Hand-over after my visit to the regional produce marketing board.

The board runs packing halls where collaborative arms move ripe bell peppers and similar vegetables from belt to tray. Hard jaws bruise them. It wants a gripper with soft, air-driven fingers and will buy about 500 a year under a framework tender. The halls own arms of several makes, so the mounting must be to standard, and each requirement must be one that an inspector can check. This is a middle-priced product: cost counts, but so does service life.

**The work**
- Items are 30 to 120 mm across and 70 to 200 mm long, lying down. Crews reset the width by hand between crops.
- It carries 0.8 kg at 5 m/s² upward, with a safety factor of 2. The acceptance piece is smooth steel; reckon on friction of 0.49.
- Each finger presses with 17 N at its tip when held straight at full pressure.
- Without resetting, each tip opens at least 15 mm beyond straight and closes at least 25 mm inward.
- It runs at up to 110 cycles a minute. Fingers should last three million cycles and be replaceable on site.

**Fitting in**
- Arm face ISO 9409-1-50-4-M6. Some halls have the 40-4-M6 or 31.5-4-M5 face, and a small change part is acceptable there.
- The existing controller supplies −60 to +100 kPa through one tube of 6 mm outside diameter.
- At most 170 mm from arm face to fingertips. At most 240 × 130 mm seen from above, fingers straight, air feed left out.
- At most 1.1 kg.
- The frame must stand 200 N straight down.

**The halls**
- They are wet and washed daily, so nothing electrical on the gripper. Whatever touches food must be food-grade.
- Crews take the gripper off for cleaning with one hand tool, and it must go back facing the same way.

The designer's answer:

## What the grip has to deliver

Lifting 0.8 kg at 5 m/s² with a factor of 2 takes 0.8 × (9.81 + 5) × 2 = 23.7 N of friction. I count on 0.8 of the friction on steel, so one finger holds 0.8 × 0.49 × 17 = 6.7 N.

| Layout | Friction | Result |
|---|---|---|
| Two fingers | 13 N | too weak |
| Three in a star | 20 N | too weak |
| Four in a star | 27 N | a 200 mm item needs two fingers 200 mm apart; with their backs they span about 270 mm, over the 240 limit |
| Four, two facing two | 27 N | long items run out at the open ends |

I choose two facing two. The fingers are 50 mm wide in rows 62 mm apart, so a centred 70 mm item lies on 29 mm of each.

## A finger that is its own motor

Each finger is a hollow silicone moulding with three bellows on its back and a 3.5 mm gripping wall. Pressure lengthens the back and curls the finger inward; vacuum spreads it. The rubber is the return spring, so there is no motor, reducer or bearing.

At the first bellows the air acts on about 1,080 mm². At 0.1 MPa that is 108 N, some 14 mm from the middle of the gripping wall, or 1.5 N m. The tip force needs 17 × 49 mm = 0.83 N m there. The rest stretches rubber. In the valleys the air acts on a smaller area and the bellows' walls must carry part of the push, so the tip force needs a test.

The valleys strain most. They are therefore round-bottomed hoops with 3.5 mm walls, while the bellows walls are 2.2 mm. I estimate a third of stretch in the hoops at full pressure, still to be tested. Two bonded halves would be easier to mould but would put a seam through those hoops, so the finger is one piece round a split core.

## Holding rubber without glue

The finger's root is a cuff with an inward lip. An aluminium plug lies under the lip, and a capped block closes over the outside. Two M3 screws draw the plug up until its stops meet the block's roof, which squeezes the lip from 4 to 3.2 mm whatever the screw torque. The air port comes up through the plug's neck. Glue would hold too, but then a worn finger would cost a block.

## Setting the width

Rows of fixed holes would give steps, and a leadscrew would add mass and places to clean. I use slots. A key keeps each module square, and a steel clamp above pinches the plate's rails. Module centres run from 14 to 81 mm off the middle. The gap between gripping faces is then 2 to 136 mm at its narrowest place.

Two M3 screws at 0.8 N m give about 2 × 0.8/(0.2 × 0.003) = 2,670 N. With friction of 0.15 on two faces, that resists 800 N of sliding against a 17 N tip force.

The plate is an H, 196 × 108 × 5.5 mm. The tip force acts 86 mm below its mid-plane: 17 × 86 = 1,460 N mm on two rails with a section modulus of 108 mm³, or 14 MPa. In steel the plate would weigh about 300 g more and break the mass limit. The 7075 alloy is there for knocks; the working load doesn't need it.

## Off and on with one key

Unbolting the arm face for each wash means four screws and a loose dowel. Instead, a Ø19.95 spigot enters a Ø20 socket, and one M8 cone-point screw locks it from the side. The spigot's seat lies 0.5 mm below the screw's axis, so the cone lifts the lower half against the upper. At 4 N m the screw pushes with about 4/(0.2 × 0.008) = 2,500 N. Roughly half of that becomes lift after friction, against 200 N of load. The screw needs 3.5 turns to come clear, so a slightly loose screw doesn't drop the gripper. A Ø4 pin allows one orientation only.

A loose boss centres the robot half on the arm. It is drawn in three sizes, Ø31.48, Ø24.98 and Ø19.98, for the recesses of the 50, 40 and 31.5 faces. The smallest would drop through the Ø20 socket, so a 0.4 mm rim hangs it in the socket's lead-in.

Four posts leave 39 mm between coupling and plate for fittings, unions and tube bends.

## Pieces and how they are made

At 500 grippers a year, only the finger earns a mould.

| Piece | Count | Material | Process and what it asks |
|---|---|---|---|
| Robot half | 1 | aluminium 6061-T6 | turned, then milled; round outside |
| Centring boss | 1 | aluminium 6061-T6 | turned; one of three sizes, to suit the arm face |
| Tool half | 1 | aluminium 7075-T6 | turned, then milled; hard enough for the cone seat |
| Post | 4 | aluminium 6061-T6 | turned from Ø8 bar, tapped both ends |
| Bracket | 1 | aluminium 7075-T6 | milled; rounded slot corners |
| Finger | 4 | silicone | moulded; core leaves through the cuff |
| Finger block, ported plug | 4 each | aluminium 6061-T6 | milled from two sides; rounded pockets |
| Connecting piece | 4 | aluminium 6061-T6 | milled |
| Fastening block | 4 | stainless steel 304 | laser-cut from 5 mm plate, counterbored |

Screws, pins, O-rings, M5 push-in fittings and unions are bought.

## One air line to four fingers

The feed enters a cross, which serves both rear fingers and, through a link, a tee for the front pair. All tubes are 6 × 4 mm polyurethane. The unions hang on their tubes. There are no wires.

One set of tubes can't span all widths, so each gripper comes with six ready-cut sets, for items up to 45, 60, 75, 90, 105 and 120 mm across. At 45 mm the modules stand 45/2 + 13 = 35.5 mm off the middle. The finger tubes are then 56 mm (left) and 70 mm (right) in front, and 56.5 and 61.5 mm at the rear. The unions' ports face outward, so each further 15 mm of width makes every finger tube 7.5 mm longer. Link and feed stay as they are. Between two sizes the longer set is used, and bows a little.

## Assembly and finger changes

1. Push the wetted plug into the cuff, fit the block and draw the plug up.
2. Add seal, key, clamp, slack locking screws and air fitting.
3. Screw the posts to the bracket. The blocks cover these screws at narrow settings, so this comes first.
4. Offer each module up lengthwise, turn it clockwise into its slot, set and lock it.
5. Fit the unions and their tubes, then the tool half.
6. Bolt the robot half to the arm, plug in the hand, tighten the side screw and connect the feed.

To change a finger, the crew turns its module out, removes fitting, clamp and key, then undoes the two plug screws.

## Check against the brief

| Target | Verdict |
|---|---|
| 30–120 mm across, 70–200 mm long | span met: 2–136 mm, ends open; resetting by hand to be tested: the six tube sets reach from 30 to 120 mm, but the shortest may kink |
| 0.8 kg at 5 m/s², factor 2 | 26.7 N against 23.7 N by calculation, or 25.1 N if the tip gives only 16 N; to be tested |
| 17 N at the tip | missed as drawn, by estimate: 16 to 17 N, still to be tested; the bellows must be made deeper, by an amount still to be worked out, which costs air and width and stretches the hoops more, so the life test must use the deeper finger |
| 15 mm out, 25 mm in | to be tested; estimates are 20 and 31 mm |
| 110 cycles a minute | to be tested; the shared feed tube is the narrow point, with 12.6 mm² for four fingers against 5.4 mm² in each finger's fitting |
| Three million cycles | to be tested |
| Fingers replaced on site | screws only, no glue but fresh threadlocker; pushing the plug into a new finger takes an estimated 75 N and a nest, to be tested |
| No bruising | to be tested |
| Three arm faces | met: the slots reach the bolt radii of 15.75, 20 and 25 mm, the pin holes suit all three, and each has its boss; a standard Ø10 washer would foul the M5 screws' pockets by 0.25 mm, so grippers for the smallest face come with M5 screws, the Ø9 washers of ISO 7092 and a Ø5 pin |
| Existing air supply, 6 mm tube | met: one 6 mm feed port; fittings and unions rated −100 kPa to 1 MPa, against −60 to +100 kPa |
| 170 mm reach | met: 16 + 6.5 + 39 + 5.5 + 25.5 + 58 = 150.5 mm |
| 240 × 130 mm | met: 208 × 112 mm at the widest setting |
| 1.1 kg | met by estimate: about 0.9 kg |
| 200 N down | met: 12 MPa in the bracket's web and 50 N a post with the load central; all on one rail at the widest setting, 200 × 57.5/54 = 213 MPa against a yield of about 500 MPa, and some 380 N on a post whose M4 screws clamp with 2,500 N |
| Nothing electrical | met: no wire, board or sensor |
| One tool, one orientation | met: 4 mm hexagon key and pin |
| Food-grade, daily washing | food-grade silicone specified, its food-contact certificate still to be had; cleaning of valleys and screw heads to be tested; the board must name its cleaning agents, as strong alkali strips anodising |
| Middle price | not costed; to be worked out for 500 a year before release |

Trade-offs and open risks:
- Losing air pressure releases the work. Up to 0.8 kg can then fall or fly at someone, so a screen must keep people clear of the loaded arm's path; its size has to be worked out from the arm's height and speed, and it takes floor space, which the board has yet to be asked for.
- Finger force falls to nothing at the end of the travel, so the width must be set to suit the crop.
- A much wider setting needs the next set of tubes, swapped by hand at the push-in ports. The shortest set still has to be tried for kinks at 30 mm, as the fittings then stand close to the unions.
- Thread play, give and scatter in height may use up to 0.42 mm of the cone's 0.5 mm offset. That is an estimate to check on the first couplings.
- The silicone's life at the valley corners is the largest open risk.

The model that follows has neither the deeper bellows nor a screen, nor yet the M5 screws, washers and pin for the smallest face. Its release waits for the bellows, for the costing and for the kink trial of the shortest tubes. No hall may run it before its own screen stands.

design.py (build123d, millimetres) builds the pieces and their assembly, and ends with product, the parts list, where each made piece names the folder of its shop programs. Its other words: bodies: what moves as one, the first standing still; joins: how the copies of a body hold; joints: a tree, each at 0 in the pose drawn; holds_by: the pair that keeps a setting, or hand, or load; loose: taken away before the rest moves; flexible: thin and springy; stops: copies that meet at the end of a range; order: each copy with the way it comes from, and how far; show: about six seconds of the product at work; stands: false if it is held, hung or bolted down; mounted: what a wall, door or bench holds; prop: only held or worked on; flexes: a piece that bends as the hinge; hosted: borne by the machine named in part_of; part_of: the larger machine; limbs: a latch, tab or flap that bends as part of its piece; carries: the load of its use; yearly: how many are made in a year; spec: the ratings, loads, sizes and flows of such a product; turn: leaves its place by turning; drives: what moves each axis; tools: tool points with their payload; harnesses: wires and cables with their ends, holds and runs, cut to length.

FILE: design.py
"""Soft pneumatic gripper: four silicone bellows fingers, two and two, on a slotted H bracket."""

import math

from build123d import *


def polar(radius, angle):
    return radius * math.cos(math.radians(angle)), radius * math.sin(math.radians(angle))


def inset(outline, by):
    """A rounded rectangle (thick, wide, radius), smaller all round."""
    return outline[0] - 2 * by, outline[1] - 2 * by, outline[2] - by


BRACKET_Z = 108.5
EDGE = 0.3  # broken edges and small lead-ins
LEAD = 0.5  # lead-in of spigots and bores

# Screws are A2 stainless and go in with a removable food-grade threadlocker: M3 at 0.8 N m, M4 at 2, M6 at 8, the side screw at 4.
# Their clearance holes, counterbores and countersinks:
M3, M3_CLEAR, M3_CBORE, M3_CBORE_DEEP = 3, 3.4, 6, 3.1
M4, M4_CLEAR, M4_SINK = 4, 4.5, 9.2
M4_HEAD = 8.96  # ISO 10642

# Bracket
BRACKET_L, BRACKET_T = 196, 5.5
ROW_PITCH, ARM_W, ARM_R = 62, 46, 12
BRACKET_W = ROW_PITCH + ARM_W
WEB_L, WEB_R = 68, 6  # the bar of the H
SLOT_W, SLOT_IN, SLOT_OUT, SLOT_R = 24.5, 5.5, 89.5, 3.5
TICK_FIRST, TICK_PITCH, TICKS = 25, 5, 14  # spacing scale beside each slot
TICK_Y, TICK_W, TICK_DEEP, TICK_L = 47, 1, 0.2, (2, 4)

# Posts
POST_D, POST_L, POST_X = 8, 41, 23.5
POST_Y = 10  # a slack module passes the post at any skew
POST_SEAT_D, POST_SEAT = 8.1, 1
POST_THREAD, POST_SCREW_L = 9.5, 12

# Coupling
COUPLING_D, TOOL_HALF_H, ROBOT_HALF_H = 65, 6.5, 16
SOCKET_D, SPIGOT_D, SPIGOT_H = 20, 19.95, 13.3
SIDE_SCREW_D, SIDE_SCREW_L, SIDE_SCREW_TIP, SIDE_SCREW_Z, SIDE_SCREW_SINK = 8, 20, 2, 8, 8.8
SIDE_SCREW_TURN = 30  # right of the front
SEAT_BORE, SEAT_R, SEAT_CONE_D = 9.6, 8, 7.8  # the screw's end enters a bore in the spigot, with a 90 degree seat in its floor
SEAT_PILOT, SEAT_PILOT_DEEP = 2.4, 4
SEAT_DROP = 0.5  # the seat lies under the screw's axis, so the cone draws the faces together
SEAT_Z = TOOL_HALF_H + SIDE_SCREW_Z - SEAT_DROP
# The grooved pin stands in the robot half, and the tool half has one hole for it. Turned any other way, the spigot stays under the screw's tip.
CLOCK_D, CLOCK_L, CLOCK_R, CLOCK_IN, CLOCK_PLAY = 4, 12, 27, 6, 0.2

# Arm face: ISO 9409-1-50-4-M6; with another boss also 40-4-M6 and 31.5-4-M5
BOLT_R, BOLT_R_LEAST, BOLT_SLOT_W = 25, 15.75, 6.6
HEAD_SLOT_W, HEAD_SLOT_IN, HEAD_SLOT_DEEP = 12.5, 17.25, 8.5
PIN_HOLES = [(6, BOLT_R, 0, 5), (6, 20, 90, 4), (5, BOLT_R_LEAST, 180, 4)]  # H7 diameter, radius, angle, depth
PIN_D, PIN_L = 6, 10
BOSSES = {50: (31.48, 5.5), 40: (24.98, 4), 31.5: (19.98, 3)}  # arm face: diameter, g6, and height; the flange's recess shuts the boss in
BOSS_RIM, BOSS_BORE = 0.4, 14
STUB_D, STUB_H = 19.96, 2.5  # slips into the socket, so the boss is changed by hand
WASHER_T, ARM_SCREW_L = 1.6, 16

# Finger module: x points away from the work, z = 0 is the underside of the block
BLOCK_T, BLOCK_W, BLOCK_H, BLOCK_CUT, BLOCK_R = 26, 48, 25.5, 2.5, 1.5
CUFF, CUFF_BORE = (21.6, 44, 5), (16, 38.4, 3.5)  # the finger's root: thick, wide, corner radius
POCKET, POCKET_H = inset(CUFF, -0.2), 14
THROAT = (12.4, 35.8, 3)  # inside the lip at the cuff's end
LIP_T, LIP_FITTED, LIP_LEAD = 4, 3.2, 1  # the lip is squeezed by 20 % and fills 72 % of its gland
LIP_Z = POCKET_H - LIP_FITTED
LIP_TOP = LIP_Z + LIP_T
PLUG, PLUG_H = inset(CUFF_BORE, -0.1), 10  # tight enough to stay in the cuff
NOSE_LEAD, NOSE_ANGLE = 2, 30  # the plug's nose is smaller than the throat, and spreads the lip
NOSE_HOLLOW, NOSE_HOLLOW_DEEP = (9, 22, 3.5), 6
NECK_D, NECK_HOLE, STOP_D = 10, 10.2, 5.5
PLUG_SCREW_Y, PLUG_SCREW_L, PLUG_SCREW_SUNK, PLUG_THREAD = 15, 12, 5, 6.5
KEY_T, KEY_W, KEY_H, KEY_SUNK = 17, 24.3, 6.7, 1.5  # connecting piece
KEY_SEAT = (17.2, SLOT_W, SLOT_R)  # in the block's top
KEY_Z = BLOCK_H - KEY_SUNK
CLAMP = (17, 29.5, 3)  # fastening block
CLAMP_H = 5
CLAMP_Z = BLOCK_H + BRACKET_T
LOCK_SCREW_Y, LOCK_SCREW_L, LOCK_THREAD = 9.2, 14, 6.5
PORT_D, PORT_THREAD, PORT_BORE = 5, 6, 4.2  # M5 air port
SEAL_SEAT_D, SEAL_SEAT, SEAL_CORD = 7.6, 0.8, 1  # O-ring 5 x 1
FITTING_D, FITTING_H, FITTING_HOLE, FITTING_THREAD = 10, 12.7, 10.5, 4.5
COLLAR_D, COLLAR_T, COLLAR_LIFT = 11.5, 1.3, 1
SLEEVE_D, SLEEVE_L, BARB = 7.6, 4, 0.4
TUBE_D, TUBE_BORE = 6, 4

# Finger: one moulding of food-grade silicone, 70 Shore A
FINGER_W, FINGER_L = 50, 58  # as moulded; gripping stretches it by 2 to 3
CROWNS = (19.5, 21.5, 23)  # x of each bellows' crown; they follow the bow of the gripping wall
BELLOWS_FIRST, BELLOWS_PITCH, BELLOWS_H = 9, 16.5, 13.3
BELLOWS_LAST = BELLOWS_FIRST + (len(CROWNS) - 1) * BELLOWS_PITCH
BELLOWS_W, BELLOWS_CORNER, BELLOWS_ROUND = 48, 16, 6.5
VALLEY_X, VALLEY, VALLEY_ROUND = 10, (36, 28, 12), 1.5  # each valley is a round-bottomed hoop
WALL, HOOP_WALL, GRIP_WALL = 2.2, 3.5, 3.5
PASSAGE = (16, VALLEY[1] - 2 * HOOP_WALL, 7.8)  # nearly round, so the hoops carry the air's pull without bending
FLOOR_ROUND = CUFF_BORE[2]  # where the chambers meet the gripping wall
CUFF_BLEND, BORE_BLEND = 2, 3  # from the cuff into the first bellows, outside and inside
END_BLEND, END_W, END_SUNK = 1, 40, 0.1  # from the valleys into the gripping wall
RUN_OUT, TRIM_X = -40, -8.5  # bellows are built on past the gripping wall, then trimmed within it
STRIP_T, STRIP_R, TIP_R = 6.2, 2.1, 1.8
STRIP = [(1, -10.2, 36), (-1.5, -11.6, 44), (-4, -12.5, 48.5), (-8, -13, FINGER_W), (-16, -12.7, FINGER_W), (-25, -12, FINGER_W),
         (-34, -11.4, FINGER_W), (-43, -11.1, FINGER_W), (-50, -11.3, 49), (-54, -11.5, 47), (-FINGER_L, -11.2, 43)]  # z, x of the gripping face, width
WEDGE = [(-44, 13.5, 46.6, 12), (-50.5, 11.5, 46, 11), (-55, 4.5, 44, 7), (-FINGER_L, -2.5, 38, 3)]  # z, x of the back, width, corner
WEDGE_BLEND = 2
TIP_HOLLOW = [(-18, -BELLOWS_LAST), (-18, -55.5), (-2, -55.5), (8.5, -49.5), (8.5, -BELLOWS_LAST)]  # x, z: for even walls
TIP_HOLLOW_W, TIP_HOLLOW_R, TIP_HOLLOW_BLEND = 38, 4.5, 1.5
DIMPLE, DIMPLE_R, DIMPLE_Y = [(-4.5, -47.5), (-4.5, -55), (4, -47.5)], 0.8, 21.6  # x and z of the sunk triangle in each side of the tip; its floor
TIP_FORCE, ROOT_TORQUE, FINGER_LOAD, CYCLES = 17, 0.95, 0.67, 110  # N and N m at 100 kPa; kg in a straight grip; a minute

# Push-in unions for 6 mm tube
UNION_D, UNION_WAIST, UNION_BARREL, UNION_REACH = 10.4, 9, (3, 14.4), 16.8
BUTTON_D, BUTTON_GAP = 9.6, 0.8
EYE_R, EYE_D, EYE_BORE, EYE_T = 10, 6.4, 3.2, 5
TUBE_IN, TUBE_HELD = 13, 10  # depth of a port, and how much of it guides the tube

# Pepper: five lobes and three cores, each as x, z and radius about the stalk, and the y at which it starts
LOBES = [(-0.5, 21.5, 15, -50), (-16.3, 5.5, 10, -51), (-8.5, -16, 16.5, -52), (17, -17.5, 11.8, -50), (13, 5, 10.2, -49),
         (-6, -6, 19.5, -45), (-1.5, 8, 19.5, -45), (5, -10, 17, -45)]
LOBE_SHAPE = [(0, 0), (0.04, 0.7), (0.16, 1), (0.35, 1), (0.6, 0.99), (0.84, 0.95), (0.96, 0.66), (1, 0)]  # shares of length and radius
LOBE_END, LOBE_GATHER = 46, 0.85
CALYX_Y, CALYX = -39, [(7, 14, 11), (9, 5, 18)]  # sides, radius and height of calyx and stalk
PICK_TRAVEL = 110
PEPPER_AT = (2, 0, BRACKET_Z - 76)

# Where things stand
SET_FRONT, SET_REAR = 35.5, 33.5  # module centres off the middle, as set for the pepper
TOOL_HALF_Z = BRACKET_Z + BRACKET_T + POST_L - 2 * POST_SEAT
ROBOT_HALF_Z = TOOL_HALF_Z + TOOL_HALF_H
TEE_AT = Location((-5.2, -38, BRACKET_Z + 38.6), (-3, -9, -2))
CROSS_AT = Location((-2.2, 31, BRACKET_Z + 35.3), (0, -3.5, -2))

POSTS = [(sx * POST_X, sy * POST_Y) for sy in (-1, 1) for sx in (-1, 1)]
SLOTS = [(sx * (SLOT_IN + SLOT_OUT) / 2, sy * ROW_PITCH / 2) for sy in (-1, 1) for sx in (-1, 1)]
UP = (Align.CENTER, Align.CENTER, Align.MIN)
DOWN = (Align.CENTER, Align.CENTER, Align.MAX)
BACK = (Align.MAX, Align.CENTER)


def level(part, z):
    """The flat faces at height z."""
    return part.faces().filter_by(Plane.XY).filter_by_position(Axis.Z, z - 0.01, z + 0.01)


def rims(part, *heights):
    return [edge for z in heights for face in level(part, z) for edge in face.outer_wire().edges()]


def pair(y, z=0):
    return [(0, -y, z), (0, y, z)]


# Made pieces


def make_robot_half():
    with BuildPart() as half:
        Cylinder(COUPLING_D / 2, ROBOT_HALF_H, align=UP)
        chamfer(half.edges().filter_by(GeomType.CIRCLE), EDGE)
        Hole(SOCKET_D / 2)
        chamfer(half.edges(Select.LAST).filter_by(GeomType.CIRCLE), LEAD)
        for inner, width, depth in ((BOLT_R_LEAST, BOLT_SLOT_W, ROBOT_HALF_H), (HEAD_SLOT_IN, HEAD_SLOT_W, HEAD_SLOT_DEEP)):
            with BuildSketch():
                with PolarLocations((inner + BOLT_R) / 2, 4, 45):
                    SlotCenterToCenter(BOLT_R - inner, width)
            extrude(amount=depth, mode=Mode.SUBTRACT)
        for d, radius, angle, depth in PIN_HOLES:
            with Locations((*polar(radius, angle), ROBOT_HALF_H)):
                CounterSinkHole(d / 2, d / 2 + EDGE, depth, 90)
        with Locations(Location((0, CLOCK_R, 0), (180, 0, 0))):
            CounterSinkHole(CLOCK_D / 2, CLOCK_D / 2 + EDGE, CLOCK_IN, 90)
        with Locations(Location((0, -COUPLING_D / 2, SIDE_SCREW_Z), (90, 0, 0))):
            CounterSinkHole(SIDE_SCREW_D / 2, SIDE_SCREW_SINK / 2, COUPLING_D / 2, 90)
    return half.part


def make_tool_half():
    with BuildPart() as half:
        Cylinder(COUPLING_D / 2, TOOL_HALF_H, align=UP)
        chamfer(half.edges().filter_by(GeomType.CIRCLE), EDGE)
        Cylinder(SPIGOT_D / 2, TOOL_HALF_H + SPIGOT_H, align=UP)
        chamfer(rims(half, TOOL_HALF_H + SPIGOT_H), LEAD)
        with Locations(Rotation(0, 0, SIDE_SCREW_TURN) * Location((0, -SEAT_R, SEAT_Z), (90, 0, 0))):
            Cylinder(SEAT_BORE / 2, SPIGOT_D / 2, align=UP, mode=Mode.SUBTRACT)
            CounterSinkHole(SEAT_PILOT / 2, SEAT_CONE_D / 2, SEAT_PILOT_DEEP, 90)
        with Locations(*[(x, y, TOOL_HALF_H) for x, y in POSTS]):
            CounterSinkHole(M4_CLEAR / 2, M4_SINK / 2, counter_sink_angle=90)
        with Locations(*POSTS):
            Cylinder(POST_SEAT_D / 2, POST_SEAT, align=UP, mode=Mode.SUBTRACT)
        with Locations((*polar(CLOCK_R, 90 + SIDE_SCREW_TURN), TOOL_HALF_H)):
            CounterSinkHole((CLOCK_D + CLOCK_PLAY) / 2, (CLOCK_D + CLOCK_PLAY) / 2 + LEAD, counter_sink_angle=90)
    return half.part


def make_centring_boss(face=50):
    """Change part between the robot half and the arm: one size for each arm face."""
    d, height = BOSSES[face]
    with BuildPart() as boss:
        Cylinder(d / 2, height, align=UP)
        Cylinder(STUB_D / 2, STUB_H, align=DOWN)
        if d < SOCKET_D:  # a rim in the socket's lead-in keeps it from dropping through
            Cone(STUB_D / 2, STUB_D / 2 + BOSS_RIM, BOSS_RIM, align=DOWN)
        chamfer(rims(boss, height), LEAD)
        chamfer(rims(boss, -STUB_H), EDGE)
        Hole(BOSS_BORE / 2)
    return boss.part


def make_post():
    with BuildPart() as post:
        Cylinder(POST_D / 2, POST_L, align=UP)
        chamfer(post.edges().filter_by(GeomType.CIRCLE), EDGE)
        with Locations(Location((0, 0, POST_L)), Location((0, 0, 0), (180, 0, 0))):
            Hole(M4 / 2, POST_THREAD)
    return post.part


def make_bracket():
    with BuildPart() as bracket:
        with BuildSketch() as plate:
            with GridLocations(0, ROW_PITCH, 1, 2):
                RectangleRounded(BRACKET_L, ARM_W, ARM_R)
            Rectangle(WEB_L, ROW_PITCH)
            fillet([v for v in plate.vertices() if abs(abs(v.X) - WEB_L / 2) < 0.01], WEB_R)
            with Locations(*SLOTS):
                RectangleRounded(SLOT_OUT - SLOT_IN, SLOT_W, SLOT_R, mode=Mode.SUBTRACT)
        extrude(amount=BRACKET_T)
        chamfer(bracket.edges().filter_by(Plane.XY), LEAD)
        with Locations(*[Location((x, y, 0), (180, 0, 0)) for x, y in POSTS]):
            CounterSinkHole(M4_CLEAR / 2, M4_SINK / 2, counter_sink_angle=90)
        with Locations(*[(x, y, BRACKET_T) for x, y in POSTS]):
            Cylinder(POST_SEAT_D / 2, POST_SEAT, align=DOWN, mode=Mode.SUBTRACT)
        with BuildSketch(Plane.XY.offset(BRACKET_T)):
            for k in range(TICKS):
                with Locations((TICK_FIRST + k * TICK_PITCH, TICK_Y + TICK_L[k % 2] / 2)):
                    SlotCenterToCenter(TICK_L[k % 2], TICK_W, rotation=90)
            mirror(about=Plane.XZ)
            mirror(about=Plane.YZ)
        extrude(amount=-TICK_DEEP, mode=Mode.SUBTRACT)
    return bracket.part


def make_finger_block():
    """A cap over the finger's cuff: its walls keep the lip from spreading, and the plug is drawn up against its roof."""
    with BuildPart() as block:
        with BuildSketch() as outline:
            Rectangle(BLOCK_T, BLOCK_W)
            chamfer(outline.vertices(), BLOCK_CUT)
            fillet(outline.vertices(), BLOCK_R)
        extrude(amount=BLOCK_H)
        for shape, z, depth in ((POCKET, 0, POCKET_H), (KEY_SEAT, KEY_Z, KEY_SUNK)):
            with BuildSketch(Plane.XY.offset(z)):
                RectangleRounded(*shape)
            extrude(amount=depth, mode=Mode.SUBTRACT)
        chamfer(level(block, 0)[0].inner_wires()[0].edges(), LEAD)
        chamfer([*rims(block, 0), *level(block, BLOCK_H).edges()], EDGE)
        with Locations(Location((0, 0, POCKET_H), (180, 0, 0))):
            CounterSinkHole(NECK_HOLE / 2, NECK_HOLE / 2 + LEAD, counter_sink_angle=90)
        with Locations(*pair(PLUG_SCREW_Y, BLOCK_H)):
            CounterBoreHole(M3_CLEAR / 2, M3_CBORE / 2, PLUG_SCREW_SUNK)
        with Locations(*pair(LOCK_SCREW_Y, KEY_Z)):
            Hole(M3 / 2, LOCK_THREAD)
    return block.part


def make_ported_plug():
    """Lies in the cuff, under the lip, and keeps it open under vacuum. Two stops meet the block's roof and so set the lip's squeeze;
    the screws pass through them and end blind in the plug's body. The neck brings the air port up through the roof."""
    with BuildPart() as plug:
        with BuildSketch(Plane.XY.offset(LIP_Z)):
            RectangleRounded(*PLUG)
        extrude(amount=-PLUG_H)
        end = level(plug, LIP_Z - PLUG_H)[0]
        chamfer(end.edges(), NOSE_LEAD, NOSE_LEAD / math.tan(math.radians(NOSE_ANGLE)), reference=end)
        chamfer(rims(plug, LIP_Z), LEAD)
        with BuildSketch(Plane.XY.offset(LIP_Z - PLUG_H)):
            RectangleRounded(*NOSE_HOLLOW)
        extrude(amount=NOSE_HOLLOW_DEEP, mode=Mode.SUBTRACT)
        with Locations(*pair(PLUG_SCREW_Y, LIP_Z)):
            Cylinder(STOP_D / 2, LIP_FITTED, align=UP)
        with Locations((0, 0, LIP_Z)):
            Cylinder(NECK_D / 2, KEY_Z - LIP_Z, align=UP)
        chamfer(rims(plug, KEY_Z), EDGE)
        with Locations((0, 0, KEY_Z)):
            CounterBoreHole(PORT_D / 2, SEAL_SEAT_D / 2, SEAL_SEAT, PORT_THREAD)
            Hole(PORT_BORE / 2)
        with Locations(*pair(PLUG_SCREW_Y, POCKET_H)):
            Hole(M3 / 2, PLUG_THREAD)
    return plug.part


def make_connecting_piece():
    """The key that runs in the bracket's slot. Two corners are rounded, so it turns clockwise into the slot and stops square."""
    with BuildPart() as key:
        with BuildSketch() as outline:
            Rectangle(KEY_T, KEY_W)
            fillet([v for v in outline.vertices() if v.X * v.Y > 0], KEY_T / 2)
            fillet([v for v in outline.vertices() if v.X * v.Y < -KEY_T * KEY_W / 5], SLOT_R)
        extrude(amount=KEY_H)
        Hole(FITTING_HOLE / 2)
        chamfer(key.edges().filter_by(Plane.XY), EDGE)
        with Locations(*pair(LOCK_SCREW_Y)):
            Hole(M3_CLEAR / 2)
    return key.part


def make_fastening_block():
    """Bridges the slot and pinches both rails against the block's top; it stays 0.3 clear of the key."""
    with BuildPart() as clamp:
        with BuildSketch():
            RectangleRounded(*CLAMP)
        extrude(amount=CLAMP_H)
        Hole(FITTING_HOLE / 2)
        chamfer(level(clamp, CLAMP_H).edges(), EDGE)
        with Locations(*pair(LOCK_SCREW_Y, CLAMP_H)):
            CounterBoreHole(M3_CLEAR / 2, M3_CBORE / 2, M3_CBORE_DEEP)
    return clamp.part


def bellows(wall, hoop, hoop_x, cuff, cuff_x, blend):
    """Three bellows, the hoops between them and the cuff above, all blended: their outside with no wall, or the air inside that wall."""
    with BuildPart() as folds:
        for k, crown in enumerate(CROWNS):
            with BuildSketch(Plane(origin=(crown - wall, 0, -BELLOWS_FIRST - k * BELLOWS_PITCH))):
                RectangleRounded(*inset((crown - RUN_OUT, BELLOWS_W, BELLOWS_CORNER), wall), align=BACK)
            extrude(amount=BELLOWS_H / 2 - wall, both=True)
        fillet(folds.edges().filter_by(Plane.XY), BELLOWS_ROUND - wall)
        for shape, x, z, radius in ((hoop, hoop_x, -BELLOWS_LAST, VALLEY_ROUND + wall), (cuff, cuff_x, LIP_Z, blend)):
            with BuildSketch(Plane(origin=(x, 0, -BELLOWS_FIRST))):
                RectangleRounded(*shape, align=BACK)
            extrude(amount=z + BELLOWS_FIRST)
            fillet(folds.edges(Select.NEW), radius)
    return folds.part


def gripping_wall():
    with BuildPart() as wall:
        for z, x, width in STRIP:
            with BuildSketch(Plane.XY.offset(z)):
                with Locations((x + STRIP_T / 2, 0)):
                    RectangleRounded(STRIP_T, width, STRIP_R)
        loft()
        fillet(rims(wall, -FINGER_L), TIP_R)
    return wall.part


def tip_hollow():
    with BuildPart() as hollow:
        with BuildSketch(Plane.XZ):
            Polygon(*TIP_HOLLOW, align=None)
        extrude(amount=TIP_HOLLOW_W / 2, both=True)
        fillet(hollow.edges().sort_by(Axis.Z)[:-4], TIP_HOLLOW_R)
    return hollow.part


def air_way():
    """Chambers, passage, cuff and throat. Their floor runs on from the cuff's bore without a step, so the gripping wall is unbroken."""
    bore_x = CUFF_BORE[0] / 2
    bore = (bore_x - RUN_OUT / 2, *CUFF_BORE[1:])
    chambers, hollow = bellows(WALL, PASSAGE, VALLEY_X - HOOP_WALL, bore, bore_x, BORE_BLEND), tip_hollow()
    with BuildPart() as air:
        add(chambers)
        add(hollow)
        fillet(air.edges(Select.NEW), TIP_HOLLOW_BLEND)
        with BuildSketch(Plane.XZ):
            with BuildLine():
                floor = Spline((-bore_x, 0), *[(x + GRIP_WALL, z) for z, x, _ in STRIP[3:]], tangents=[(0, -1), (0, -1)])
                Polyline(floor @ 1, (RUN_OUT, -FINGER_L), (RUN_OUT, LIP_TOP), (-bore_x, LIP_TOP), floor @ 0)
            make_face()
        extrude(amount=FINGER_W, both=True, mode=Mode.SUBTRACT)
        fillet(air.edges(Select.NEW).sort_by(Axis.Z)[:-1], FLOOR_ROUND)
        fillet(rims(air, LIP_Z), LEAD)
        with BuildSketch(Plane.XY.offset(LIP_Z)):
            RectangleRounded(*THROAT)
        extrude(amount=LIP_T)
    return air.part


def finger_skin():
    folds, wall = bellows(0, VALLEY, VALLEY_X, CUFF, CUFF[0] / 2, CUFF_BLEND), gripping_wall()
    with BuildPart() as skin:
        for z, back, width, corner in WEDGE:  # tip
            with BuildSketch(Plane.XY.offset(z)) as section:
                with Locations(((back + TRIM_X) / 2, 0)):
                    Rectangle(back - TRIM_X, width)
                fillet(section.vertices().group_by(Axis.X)[-1], corner)
        loft()
        split(folds, Plane.YZ.offset(TRIM_X), mode=Mode.ADD)
        fillet([edge for edge in skin.edges(Select.NEW) if edge.center().X > TRIM_X + EDGE], WEDGE_BLEND)
        with BuildSketch(Plane.XZ):  # the valleys end in blends on the gripping wall's back
            with BuildLine():
                bow = Spline(*[(x + STRIP_T - END_SUNK, z) for z, x, width in STRIP if width == FINGER_W])
                Polyline(bow @ 1, (TRIM_X - 1, (bow @ 1).Y), (TRIM_X - 1, (bow @ 0).Y), bow @ 0)
            make_face()
        extrude(amount=END_W / 2, both=True)
        fillet([edge for edge in skin.edges(Select.NEW) if abs(abs(edge.center().Y) - VALLEY[1] / 2) < 0.01], END_BLEND)
        with BuildSketch(Plane.XZ.offset(DIMPLE_Y), Plane.XZ.offset(-FINGER_W / 2)) as dimple:
            Polygon(*DIMPLE, align=None)
            fillet(dimple.vertices(), DIMPLE_R)
        extrude(amount=FINGER_W / 2 - DIMPLE_Y, mode=Mode.SUBTRACT)
        fillet([edge for edge in skin.edges(Select.LAST) if abs(abs(edge.center().Y) - DIMPLE_Y) < 0.01], LEAD)
        with BuildSketch(Plane.XY.offset(LIP_TOP)):
            RectangleRounded(*CUFF)
        extrude(amount=-LIP_TOP - BELLOWS_FIRST / 2)
        chamfer(rims(skin, LIP_TOP), LIP_LEAD)
        add(wall)
    return skin.part


def make_finger():
    skin, air = finger_skin(), air_way()
    with BuildPart() as finger:
        add(skin)
        add(air, mode=Mode.SUBTRACT)
    return finger.part


# Bought pieces


def make_cap_screw(d, length, head, key):
    """ISO 4762"""
    with BuildPart() as screw:
        Cylinder(head / 2, d, align=UP)
        Cylinder(d / 2, length, align=DOWN)
        chamfer(rims(screw, d, -length), d / 10)
        with BuildSketch(Plane.XY.offset(d)):
            RegularPolygon(key / 2, 6, major_radius=False)
        extrude(amount=-0.55 * d, mode=Mode.SUBTRACT)
    return screw.part


def make_post_screw():
    """ISO 10642 M4"""
    with BuildPart() as screw:
        Cone(M4 / 2, M4_HEAD / 2, (M4_HEAD - M4) / 2, align=DOWN)
        Cylinder(M4 / 2, POST_SCREW_L, align=DOWN)
        chamfer(rims(screw, -POST_SCREW_L), M4 / 10)
        with BuildSketch():
            RegularPolygon(1.25, 6, major_radius=False)
        extrude(amount=-1.8, mode=Mode.SUBTRACT)
    return screw.part


def make_side_screw():
    """ISO 4027 M8, cone point"""
    with BuildPart() as screw:
        Cylinder(SIDE_SCREW_D / 2, SIDE_SCREW_L, align=DOWN)
        chamfer(rims(screw, -SIDE_SCREW_L), (SIDE_SCREW_D - SIDE_SCREW_TIP) / 2)
        chamfer(rims(screw, 0), LEAD)
        with BuildSketch():
            RegularPolygon(2, 6, major_radius=False)
        extrude(amount=-5, mode=Mode.SUBTRACT)
    return screw.part


def make_washer():
    """ISO 7089 M6"""
    with BuildPart() as washer:
        Cylinder(6, WASHER_T, align=UP)
        Hole(3.2)
    return washer.part


def make_locating_pin():
    """ISO 2338"""
    with BuildPart() as pin:
        Cylinder(PIN_D / 2, PIN_L, align=UP)
        chamfer(rims(pin, 0, PIN_L), PIN_D / 10)
    return pin.part


def make_clocking_pin():
    """ISO 8741, as driven: the ridges beside its three grooves rise from the leading end to the middle, and so grip up to the blind hole's mouth."""
    with BuildPart() as pin:
        Cylinder(CLOCK_D / 2, CLOCK_L, align=UP)
        chamfer(rims(pin, 0, CLOCK_L), EDGE)
        with BuildSketch():
            with PolarLocations(CLOCK_D / 2, 3):
                RegularPolygon(LEAD, 4)
        extrude(amount=CLOCK_L / 2, mode=Mode.SUBTRACT)
    return pin.part


def make_port_seal():
    with BuildPart() as seal:
        Torus((PORT_D + SEAL_CORD) / 2, SEAL_CORD / 2)
    return seal.part


def make_air_fitting():
    """Round push-in fitting, M5 to 6 mm tube, driven by the hexagon in its air way."""
    with BuildPart() as fitting:
        Cylinder(FITTING_D / 2, FITTING_H, align=UP)
        Cylinder(PORT_D / 2, FITTING_THREAD, align=DOWN)
        chamfer(rims(fitting, FITTING_H, -FITTING_THREAD), LEAD)
        with Locations((0, 0, FITTING_H)):
            CounterBoreHole(TUBE_D / 2, SLEEVE_D / 2, SLEEVE_L, FITTING_H - 2)
        with Locations((0, 0, FITTING_H - SLEEVE_L)):
            Cylinder(SLEEVE_D / 2 + BARB, COLLAR_LIFT + 2 * BARB, align=UP, mode=Mode.SUBTRACT)
        with BuildSketch():
            RegularPolygon(1.25, 6, major_radius=False)
        extrude(amount=FITTING_THREAD, both=True, mode=Mode.SUBTRACT)
    return fitting.part


def make_release_collar():
    with BuildPart() as collar:
        Cylinder(COLLAR_D / 2, COLLAR_T, align=UP)
        fillet(rims(collar, 0, COLLAR_T), EDGE)
        Cylinder(SLEEVE_D / 2, SLEEVE_L, align=DOWN)
        with Locations((0, 0, -SLEEVE_L)):
            Cylinder(SLEEVE_D / 2 + BARB, 2 * BARB, align=UP)
        Hole(TUBE_D / 2)
    return collar.part


def make_union(ports, eyes):
    """Push-in union with a port at each angle, and two mounting eyes, each between two ports."""
    with BuildPart() as union:
        for angle in ports:
            along = Plane(origin=(0, 0, 0), x_dir=(*polar(1, angle), 0), z_dir=(0, 0, 1))
            near, far = UNION_BARREL
            with BuildSketch(along):
                Polygon((0, 0), (UNION_REACH, 0), (UNION_REACH, BUTTON_D / 2 - EDGE), (UNION_REACH - EDGE, BUTTON_D / 2),
                        (far + BUTTON_GAP, BUTTON_D / 2), (far + BUTTON_GAP, SLEEVE_D / 2), (far, SLEEVE_D / 2), (far, UNION_D / 2),
                        (near + LEAD, UNION_D / 2), (near, UNION_WAIST / 2), (0, UNION_WAIST / 2), align=None)
            revolve(axis=Axis((0, 0, 0), along.x_dir))
        with Locations(*[polar(EYE_R, angle) for angle in eyes]):
            Cylinder(EYE_D / 2, EYE_T)
            Hole(EYE_BORE / 2)
        for angle in ports:
            with Locations(Plane(origin=(*polar(UNION_REACH, angle), 0), z_dir=(*polar(1, angle), 0))):
                CounterBoreHole(TUBE_BORE / 2, TUBE_D / 2, TUBE_IN, UNION_REACH + 1)
    return union.part


def make_pepper():
    with BuildPart() as pepper:
        for x, z, radius, y in LOBES:
            start = Vector(x, y, z)
            run = Vector(x * LOBE_GATHER, LOBE_END, z * LOBE_GATHER) - start
            with BuildSketch(Plane(start, x_dir=run, z_dir=run.cross(Vector(-x, 0, -z)))):
                with BuildLine():
                    side = Spline(*[(u * run.length, v * radius) for u, v in LOBE_SHAPE])
                    Line(side @ 1, side @ 0)
                make_face()
            revolve(axis=Axis(start, run))
        for sides, radius, height in CALYX:
            with BuildSketch(Plane.XZ.offset(-CALYX_Y)) as leaf:
                RegularPolygon(radius, sides)
                fillet(leaf.vertices(), radius / 4)
            extrude(amount=height)
    return pepper.part


# Front left, front right, rear left, rear right: side, row, setting
MODULES = [(side, row, setting) for row, setting in ((-1, SET_FRONT), (1, SET_REAR)) for side in (-1, 1)]
MODULE_AT = [Location((side * setting, row * ROW_PITCH / 2, BRACKET_Z - BLOCK_H), (0, 0, 90 - 90 * side)) for side, row, setting in MODULES]
ROBOT_HALF_AT = Location((0, 0, ROBOT_HALF_Z), (0, 0, SIDE_SCREW_TURN))
BOLT_AT = [ROBOT_HALF_AT * Location((*polar(BOLT_R, 45 + 90 * k), HEAD_SLOT_DEEP - WASHER_T)) for k in range(4)]
FLIP = Location((0, 0, 0), (180, 0, 0))
HEAD_SUNK = (M4_SINK - M4_HEAD) / 2
COLLAR_Z = KEY_Z + FITTING_H + COLLAR_LIFT
# The cone lies along the upper side of its seat, and so lifts the tool half against the robot half. It takes 3.5 turns to come clear of the spigot.
SIDE_SCREW_R = SEAT_R - SEAT_CONE_D / 2 + SEAT_DROP + SIDE_SCREW_TIP / 2 + SIDE_SCREW_L

if __name__ == "__main__":
    post, post_screw, washer, arm_screw = make_post(), make_post_screw(), make_washer(), make_cap_screw(6, ARM_SCREW_L, 10, 5)
    finger, block, plug = make_finger(), make_finger_block(), make_ported_plug()
    key, clamp = make_connecting_piece(), make_fastening_block()
    plug_screw, lock_screw = make_cap_screw(M3, PLUG_SCREW_L, 5.5, 2.5), make_cap_screw(M3, LOCK_SCREW_L, 5.5, 2.5)
    seal, fitting, collar = make_port_seal(), make_air_fitting(), make_release_collar()
    assembly = Compound(children=[
        ROBOT_HALF_AT * make_robot_half(),  # Robot half-1
        ROBOT_HALF_AT * Location((0, 0, ROBOT_HALF_H)) * make_centring_boss(),  # Centring boss-1
        ROBOT_HALF_AT * Location((BOLT_R, 0, ROBOT_HALF_H - PIN_HOLES[0][3] + LEAD)) * make_locating_pin(),  # Locating pin-1
        *[place * washer for place in BOLT_AT],  # Arm washer
        *[place * FLIP * arm_screw for place in BOLT_AT],  # Arm screw
        ROBOT_HALF_AT * Location((0, -SIDE_SCREW_R, SIDE_SCREW_Z), (90, 0, 0)) * make_side_screw(),  # Side screw-1
        Location((0, 0, TOOL_HALF_Z)) * make_tool_half(),  # Tool half-1
        ROBOT_HALF_AT * Location((0, CLOCK_R, CLOCK_IN)) * FLIP * make_clocking_pin(),  # Clocking pin-1
        *[Location((x, y, BRACKET_Z + BRACKET_T - POST_SEAT)) * post for x, y in POSTS],  # Post
        *[Location((x, y, ROBOT_HALF_Z - HEAD_SUNK)) * post_screw for x, y in POSTS],  # Post screw
        *[Location((x, y, BRACKET_Z + HEAD_SUNK)) * FLIP * post_screw for x, y in POSTS],  # Post screw
        Location((0, 0, BRACKET_Z)) * make_bracket(),  # Bracket-1
        *[place * finger for place in MODULE_AT],  # Finger
        *[place * block for place in MODULE_AT],  # Finger block
        *[place * plug for place in MODULE_AT],  # Ported plug
        *[place * Location(at) * plug_screw for place in MODULE_AT for at in pair(PLUG_SCREW_Y, BLOCK_H - PLUG_SCREW_SUNK)],  # Plug screw
        *[place * Location((0, 0, KEY_Z - SEAL_SEAT / 2)) * seal for place in MODULE_AT],  # Port seal
        *[place * Location((0, 0, KEY_Z)) * fitting for place in MODULE_AT],  # Air fitting
        *[place * Location((0, 0, COLLAR_Z)) * collar for place in MODULE_AT],  # Release collar
        *[place * Location((0, 0, KEY_Z)) * key for place in MODULE_AT],  # Connecting piece
        *[place * Location((0, 0, CLAMP_Z)) * clamp for place in MODULE_AT],  # Fastening block
        *[place * Location(at) * lock_screw for place in MODULE_AT for at in pair(LOCK_SCREW_Y, CLAMP_Z + CLAMP_H - M3_CBORE_DEEP)],  # Locking screw
        TEE_AT * make_union((0, 90, 180), (45, 135)),  # Union tee-1
        CROSS_AT * make_union((0, 90, 180, 270), (45, 135)),  # Union cross-1
        Location(PEPPER_AT) * make_pepper(),  # Pepper-1
    ])

ALUMINIUM, STRONG_ALUMINIUM, STAINLESS = "aluminium 6061-T6", "aluminium 7075-T6", "stainless steel 304"
A2 = {"material": STAINLESS, "finish": "stainless steel"}
CLEAR = "#e4e3df anodised aluminium"
BLACK = "#1d1d20 anodised aluminium"
FITTING = "push-in fitting M5 x 6 mm tube, round body, -100 kPa to 1 MPa"
NUMBERS = (1, 2, 3, 4)
ABOVE, BELOW = [0, 0, 1], [0, 0, -1]
ROOT_RANGE, CURL_RANGE = [-20, 18], [0, 22]
ROOT_X, CURL_X = -6.5, -9.6
VALLEY_Z = -BELLOWS_FIRST - BELLOWS_PITCH / 2


def point(place, *at):
    return [round(v, 2) for v in (place * Location(at)).position]


def way(place, *along):
    return [round(v, 3) for v in ((place * Location(along)).position - place.position).normalized()]


def both(name, n):
    return [f"{name}-{2 * n - 1}", f"{name}-{2 * n}"]


def every(name, first=1):
    return [f"{name}-{first + k}" for k in range(4)]


def module_steps(n):
    return [
        {"put": [f"Finger-{n}"]},  # it stands in a nest that holds its first bellows
        {"put": [f"Ported plug-{n}"], "from": ABOVE, "travel": 20},  # wetted, and pushed in until the lip closes over it
        {"put": [f"Finger block-{n}"], "from": ABOVE, "travel": 30},
        {"put": both("Plug screw", n), "from": ABOVE, "travel": 20},
        {"put": [f"Port seal-{n}"], "from": ABOVE, "travel": 10},
        {"put": [f"Connecting piece-{n}"], "from": ABOVE, "travel": 10},
        {"put": [f"Fastening block-{n}"], "from": ABOVE, "travel": 10},
        {"put": both("Locking screw", n), "from": ABOVE, "travel": 25},
        {"put": [f"Air fitting-{n}", f"Release collar-{n}"], "from": ABOVE, "travel": 25},
    ]


def slide_range(setting):
    return [SLOT_IN + KEY_T / 2 - setting, SLOT_OUT - KEY_T / 2 - setting]


def fingertip(place):
    return point(place, STRIP[-1][1], 0, -FINGER_L)


def fingers(share):
    """One air line moves all four: -1 is full vacuum, 1 full pressure."""
    spans = {"finger": ROOT_RANGE, "curl": CURL_RANGE}
    return {f"{joint} {n}": abs(share) * span[share > 0] for joint, span in spans.items() for n in NUMBERS}


def port(copy, place, mouth, out):
    """A push-in port: the stop on which the tube ends, and the mouth that holds it straight."""
    stop = Vector(mouth) - Vector(out) * TUBE_IN
    return ({"on": copy, "by": "fitting", "at": point(place, *stop), "out": way(place, *out)},
            {"by": copy, "at": point(place, *(stop + Vector(out) * TUBE_HELD)), "along": way(place, *out)})


def finger_port(n):
    return port(f"Release collar-{n}", MODULE_AT[n - 1], (0, 0, COLLAR_Z + COLLAR_T), (0, 0, 1))


def union_port(copy, place, angle):
    return port(copy, place, (*polar(UNION_REACH, angle), 0), (*polar(1, angle), 0))


def tube(name, colour, after, ends, holds, run):
    return {"name": name, "after": after, "ends": ends, "holds": holds, "runs": [["a", TUBE_HELD, "mouth a", *run, "b"]],
            "cables": [{"kind": f"PU hose {TUBE_D}x{TUBE_BORE} {colour}", "d": TUBE_D, "from": "a", "to": "b"}]}


def blue_tube(name, a, b, free):
    return tube(name, "blue", "Union cross-1", {"a": a[0], "b": b[0]}, {"mouth a": a[1], "mouth b": b[1]}, [free, "mouth b", TUBE_HELD])


def feed_tube(a, wrist, *run):
    return tube("Feed tube", "black", "Side screw-1", {"a": a[0], "b": wrist}, {"mouth a": a[1]}, run)


TEE, CROSS = ("Union tee-1", TEE_AT), ("Union cross-1", CROSS_AT)

product = {
    "name": "Soft pneumatic finger gripper",
    "yearly": 500,
    "pieces": {
        "Robot half": {"folder": "robot_half", "material": ALUMINIUM, "finish": CLEAR},
        "Centring boss": {"folder": "centring_boss", "material": ALUMINIUM, "finish": CLEAR},
        "Tool half": {"folder": "tool_half", "material": STRONG_ALUMINIUM, "finish": CLEAR},
        "Post": {"folder": "post", "material": ALUMINIUM, "finish": CLEAR},
        "Bracket": {"folder": "bracket", "material": STRONG_ALUMINIUM, "finish": CLEAR},
        "Finger": {"folder": "finger", "material": "silicone", "finish": "#2a2fb4 silicone", "flexible": True},
        "Finger block": {"folder": "finger_block", "material": ALUMINIUM, "finish": BLACK},
        "Ported plug": {"folder": "ported_plug", "material": ALUMINIUM, "finish": BLACK},
        "Connecting piece": {"folder": "connecting_piece", "material": ALUMINIUM, "finish": BLACK},
        "Fastening block": {"folder": "fastening_block", "material": STAINLESS, "finish": "blackened steel"},
        "Locating pin": {"bought": f"ISO2338 {PIN_D}x{PIN_L}", **A2},
        "Clocking pin": {"bought": f"half-length reverse-taper grooved pin ISO 8741 {CLOCK_D}x{CLOCK_L}", **A2, "grams": 0.8},
        "Arm screw": {"bought": f"ISO4762 M6x{ARM_SCREW_L}", **A2, "hosted": True},
        "Arm washer": {"bought": "ISO7089 M6", **A2},
        "Side screw": {"bought": "cone point set screw ISO 4027 M8x20", **A2, "grams": 6,
                       "threads": [{"male": True, "d": SIDE_SCREW_D, "pitch": 1.25, "from": [0, 0, 0], "to": [0, 0, 3 - SIDE_SCREW_L]}]},
        "Post screw": {"bought": f"ISO10642 M4x{POST_SCREW_L}", **A2},
        "Plug screw": {"bought": f"ISO4762 M3x{PLUG_SCREW_L}", **A2},
        "Locking screw": {"bought": f"ISO4762 M3x{LOCK_SCREW_L}", **A2},
        "Port seal": {"bought": f"ORING {PORT_D}x{SEAL_CORD}", "material": "rubber EPDM"},
        "Air fitting": {"bought": FITTING, "material": "brass", "finish": "nickel", "grams": 4,
                        "threads": [{"male": True, "d": PORT_D, "pitch": 0.8, "from": [0, 0, 0], "to": [0, 0, -FITTING_THREAD]}]},
        "Release collar": {"bought": FITTING, "material": "acetal (POM)", "finish": "#6fa8f0 plastic", "grams": 0.3},
        "Union tee": {"bought": "push-in union tee for 6 mm tube, -100 kPa to 1 MPa", "material": "PBT", "finish": "white plastic", "grams": 4},
        "Union cross": {"bought": "push-in union cross for 6 mm tube, -100 kPa to 1 MPa", "material": "PBT", "finish": "white plastic", "grams": 5},
        "Pepper": {"bought": "green bell pepper", "finish": "#5c9a1e plastic", "grams": 120, "prop": True},
    },
    "bodies": {
        "frame": ["Robot half-1"],
        **{f"module {n}": [copy for step in module_steps(n) for copy in step["put"] if copy != f"Finger-{n}"] for n in NUMBERS},
        **{f"bellows {n}": [f"Finger-{n}"] for n in NUMBERS},
        "pepper": ["Pepper-1"],
    },
    "joins": [
        # Boss and pin are put in by hand to suit the arm, whose flange then shuts them in
        ["Centring boss-1", "Robot half-1", "rests"],
        ["Locating pin-1", "Robot half-1", "rests"],
        ["Clocking pin-1", "Robot half-1", "press"],
    ],
    "joints": [
        *[{"name": f"slide {n}", "type": "slide", "on": "frame", "moves": f"module {n}", "at": point(place, 0, 0, BLOCK_H + BRACKET_T / 2),
           "axis": [side, 0, 0], "range": slide_range(setting), "holds_by": [f"Fastening block-{n}", "Bracket-1"]}
          for n, place, (side, _, setting) in zip(NUMBERS, MODULE_AT, MODULES)],
        *[{"name": f"finger {n}", "type": "hinge", "on": f"module {n}", "moves": f"bellows {n}", "at": point(place, ROOT_X, 0, 0),
           "axis": way(place, 0, 1, 0), "range": ROOT_RANGE, "flexes": f"Finger-{n}"} for n, place in zip(NUMBERS, MODULE_AT)],
        {"name": "pick", "type": "slide", "on": "frame", "moves": "pepper", "at": PEPPER_AT, "axis": [0, -1, 0], "range": [0, PICK_TRAVEL], "loose": True},
    ],
    "stops": [{"joint": f"slide {n}", "at": end, "between": [f"Connecting piece-{n}", "Bracket-1"]}
              for n, (_, _, setting) in zip(NUMBERS, MODULES) for end in slide_range(setting)],
    "limbs": [{"name": f"curl {n}", "of": f"Finger-{n}", "box": [[-FINGER_W, -FINGER_W, -FINGER_L - 1], [FINGER_W, FINGER_W, VALLEY_Z]],
               "at": point(place, CURL_X, 0, VALLEY_Z), "axis": way(place, 0, 1, 0), "range": CURL_RANGE} for n, place in zip(NUMBERS, MODULE_AT)],
    # Each finger's chambers are its motor, and its rubber the return spring. Held straight at 100 kPa it must press with 17 N at the tip, but as drawn gives an estimated 16 to 17;
    # the force falls to nothing at the end of the travel
    "drives": [{"joint": f"finger {n}", "by": [f"Ported plug-{n}", f"Finger-{n}"], "rated": ROOT_TORQUE, "peak": ROOT_TORQUE,
                "speed": round(2 * (ROOT_RANGE[1] - ROOT_RANGE[0]) * CYCLES / 60)} for n in NUMBERS],
    "tools": [{"on": f"Finger-{n}", "at": fingertip(place), "payload_kg": FINGER_LOAD} for n, place in zip(NUMBERS, MODULE_AT)],
    # Supply: one air line, -60 to +100 kPa, from the separate controller (24 V, 2 A; 0.5 to 0.7 MPa in), which holds valves and vacuum generator.
    # Feed tube > cross > fingers 3 and 4; cross > link tube > tee > fingers 1 and 2. The gripper has no wire, board or sensor.
    # The finger tubes come ready-cut in six sets, chosen by the spacing; the rear two are drawn 2 mm shorter than their set, as their modules stand closer in. The feed is tied to the arm's wrist, which takes its pull.
    "harnesses": [
        blue_tube("Front left tube", union_port(*TEE, 180), finger_port(1), 36),
        blue_tube("Front right tube", union_port(*TEE, 0), finger_port(2), 50),
        blue_tube("Rear left tube", union_port(*CROSS, 180), finger_port(3), 34.5),
        blue_tube("Rear right tube", union_port(*CROSS, 0), finger_port(4), 39.5),
        blue_tube("Link tube", union_port(*CROSS, 270), union_port(*TEE, 90), 41.5),
        feed_tube(union_port(*CROSS, 90), {"by": "open", "at": [30, 52, BRACKET_Z + 82], "out": [0.45, 0.4, -0.8]},
                  103, [16, 76, BRACKET_Z + 37], [32, 74, BRACKET_Z + 52]),
    ],
    "order": [
        {"put": ["Robot half-1"]},
        {"put": ["Clocking pin-1"], "from": BELOW, "travel": 10},
        {"put": ["Centring boss-1", "Locating pin-1"], "from": ABOVE, "travel": 12},
        {"put": every("Arm washer"), "from": BELOW, "travel": 15},
        {"put": every("Arm screw"), "from": BELOW, "travel": 30},
        *[{"group": f"module {n}", "steps": module_steps(n)} for n in NUMBERS],
        {"group": "hand", "steps": [
            {"put": ["Bracket-1"]},
            {"put": every("Post"), "from": ABOVE, "travel": 20},
            {"put": every("Post screw", 5), "from": BELOW, "travel": 20},
            # Each module goes in with its locking screws slack; they are tightened once the spacing is set.
            *[{"put": [f"@module {n}"], "turn": {"at": point(place, 0, 0, 0), "axis": ABOVE, "angle": 90}, "from": BELOW, "travel": 20}
              for n, place in zip(NUMBERS, MODULE_AT)],
            {"put": ["Union tee-1"], "from": ABOVE, "travel": 30},
            {"put": ["Union cross-1"], "from": ABOVE, "travel": 30},
            {"put": ["Tool half-1"], "from": ABOVE, "travel": 10},
            {"put": every("Post screw"), "from": ABOVE, "travel": 30},
        ]},
        {"put": ["@hand"], "from": BELOW, "travel": 20},
        {"put": ["Side screw-1"], "from": way(ROBOT_HALF_AT, 0, -1, 0), "travel": 30},
        {"put": ["Pepper-1"], "from": [0, -1, 0], "travel": PICK_TRAVEL},
    ],
    "show": [
        {"move": fingers(-1), "seconds": 0.6},
        {"move": {"pick": PICK_TRAVEL}, "seconds": 1},
        {"move": fingers(0.62), "seconds": 0.9},
        {"move": fingers(0), "seconds": 0.5},
        {"move": {f"slide {n}": -7 for n in NUMBERS}, "seconds": 0.6},  # set by hand between jobs, with the screws slack
        {"move": {f"slide {n}": 0 for n in NUMBERS}, "seconds": 0.6},
        {"move": fingers(-1), "seconds": 0.5},
        {"move": {"pick": 0}, "seconds": 1},
        {"move": fingers(0), "seconds": 0.6},
    ],
    "stands": False,
    "mounted": ["Robot half-1", *every("Arm screw")],
    "part_of": "collaborative robot arm",
    "carries": [{"on": every("Finger block"), "newtons": 51}],
    "spec": {
        "grams": 870,
        "size": [BRACKET_L, None, None],
        "mates": [["Robot half-1", f"PCD {2 * BOLT_R}"]],
        "loads": [
            {"on": "Bracket-1", "newtons": 200, "way": BELOW, "at": [0, 0, BRACKET_Z]},
            *[{"on": f"Finger block-{n}", "newtons": TIP_FORCE, "way": way(place, 1, 0, 0), "at": fingertip(place)} for n, place in zip(NUMBERS, MODULE_AT)],
            *[{"in": f"Finger-{n}", "bar": 1} for n in NUMBERS],
        ],
        "flows": [
            *[{"of": "air", "bar": 1, "in": point(place, 0, 0, COLLAR_Z), "out": point(place, VALLEY_X, 0, -BELLOWS_LAST), "bore": 2}
              for place in MODULE_AT],
            *[{"of": "air", "bar": 1, "in": point(place, 0, UNION_BARREL[1], 0), "out": point(place, UNION_BARREL[1], 0, 0), "bore": 3}
              for place in (CROSS_AT, TEE_AT)],
        ],
    },
}
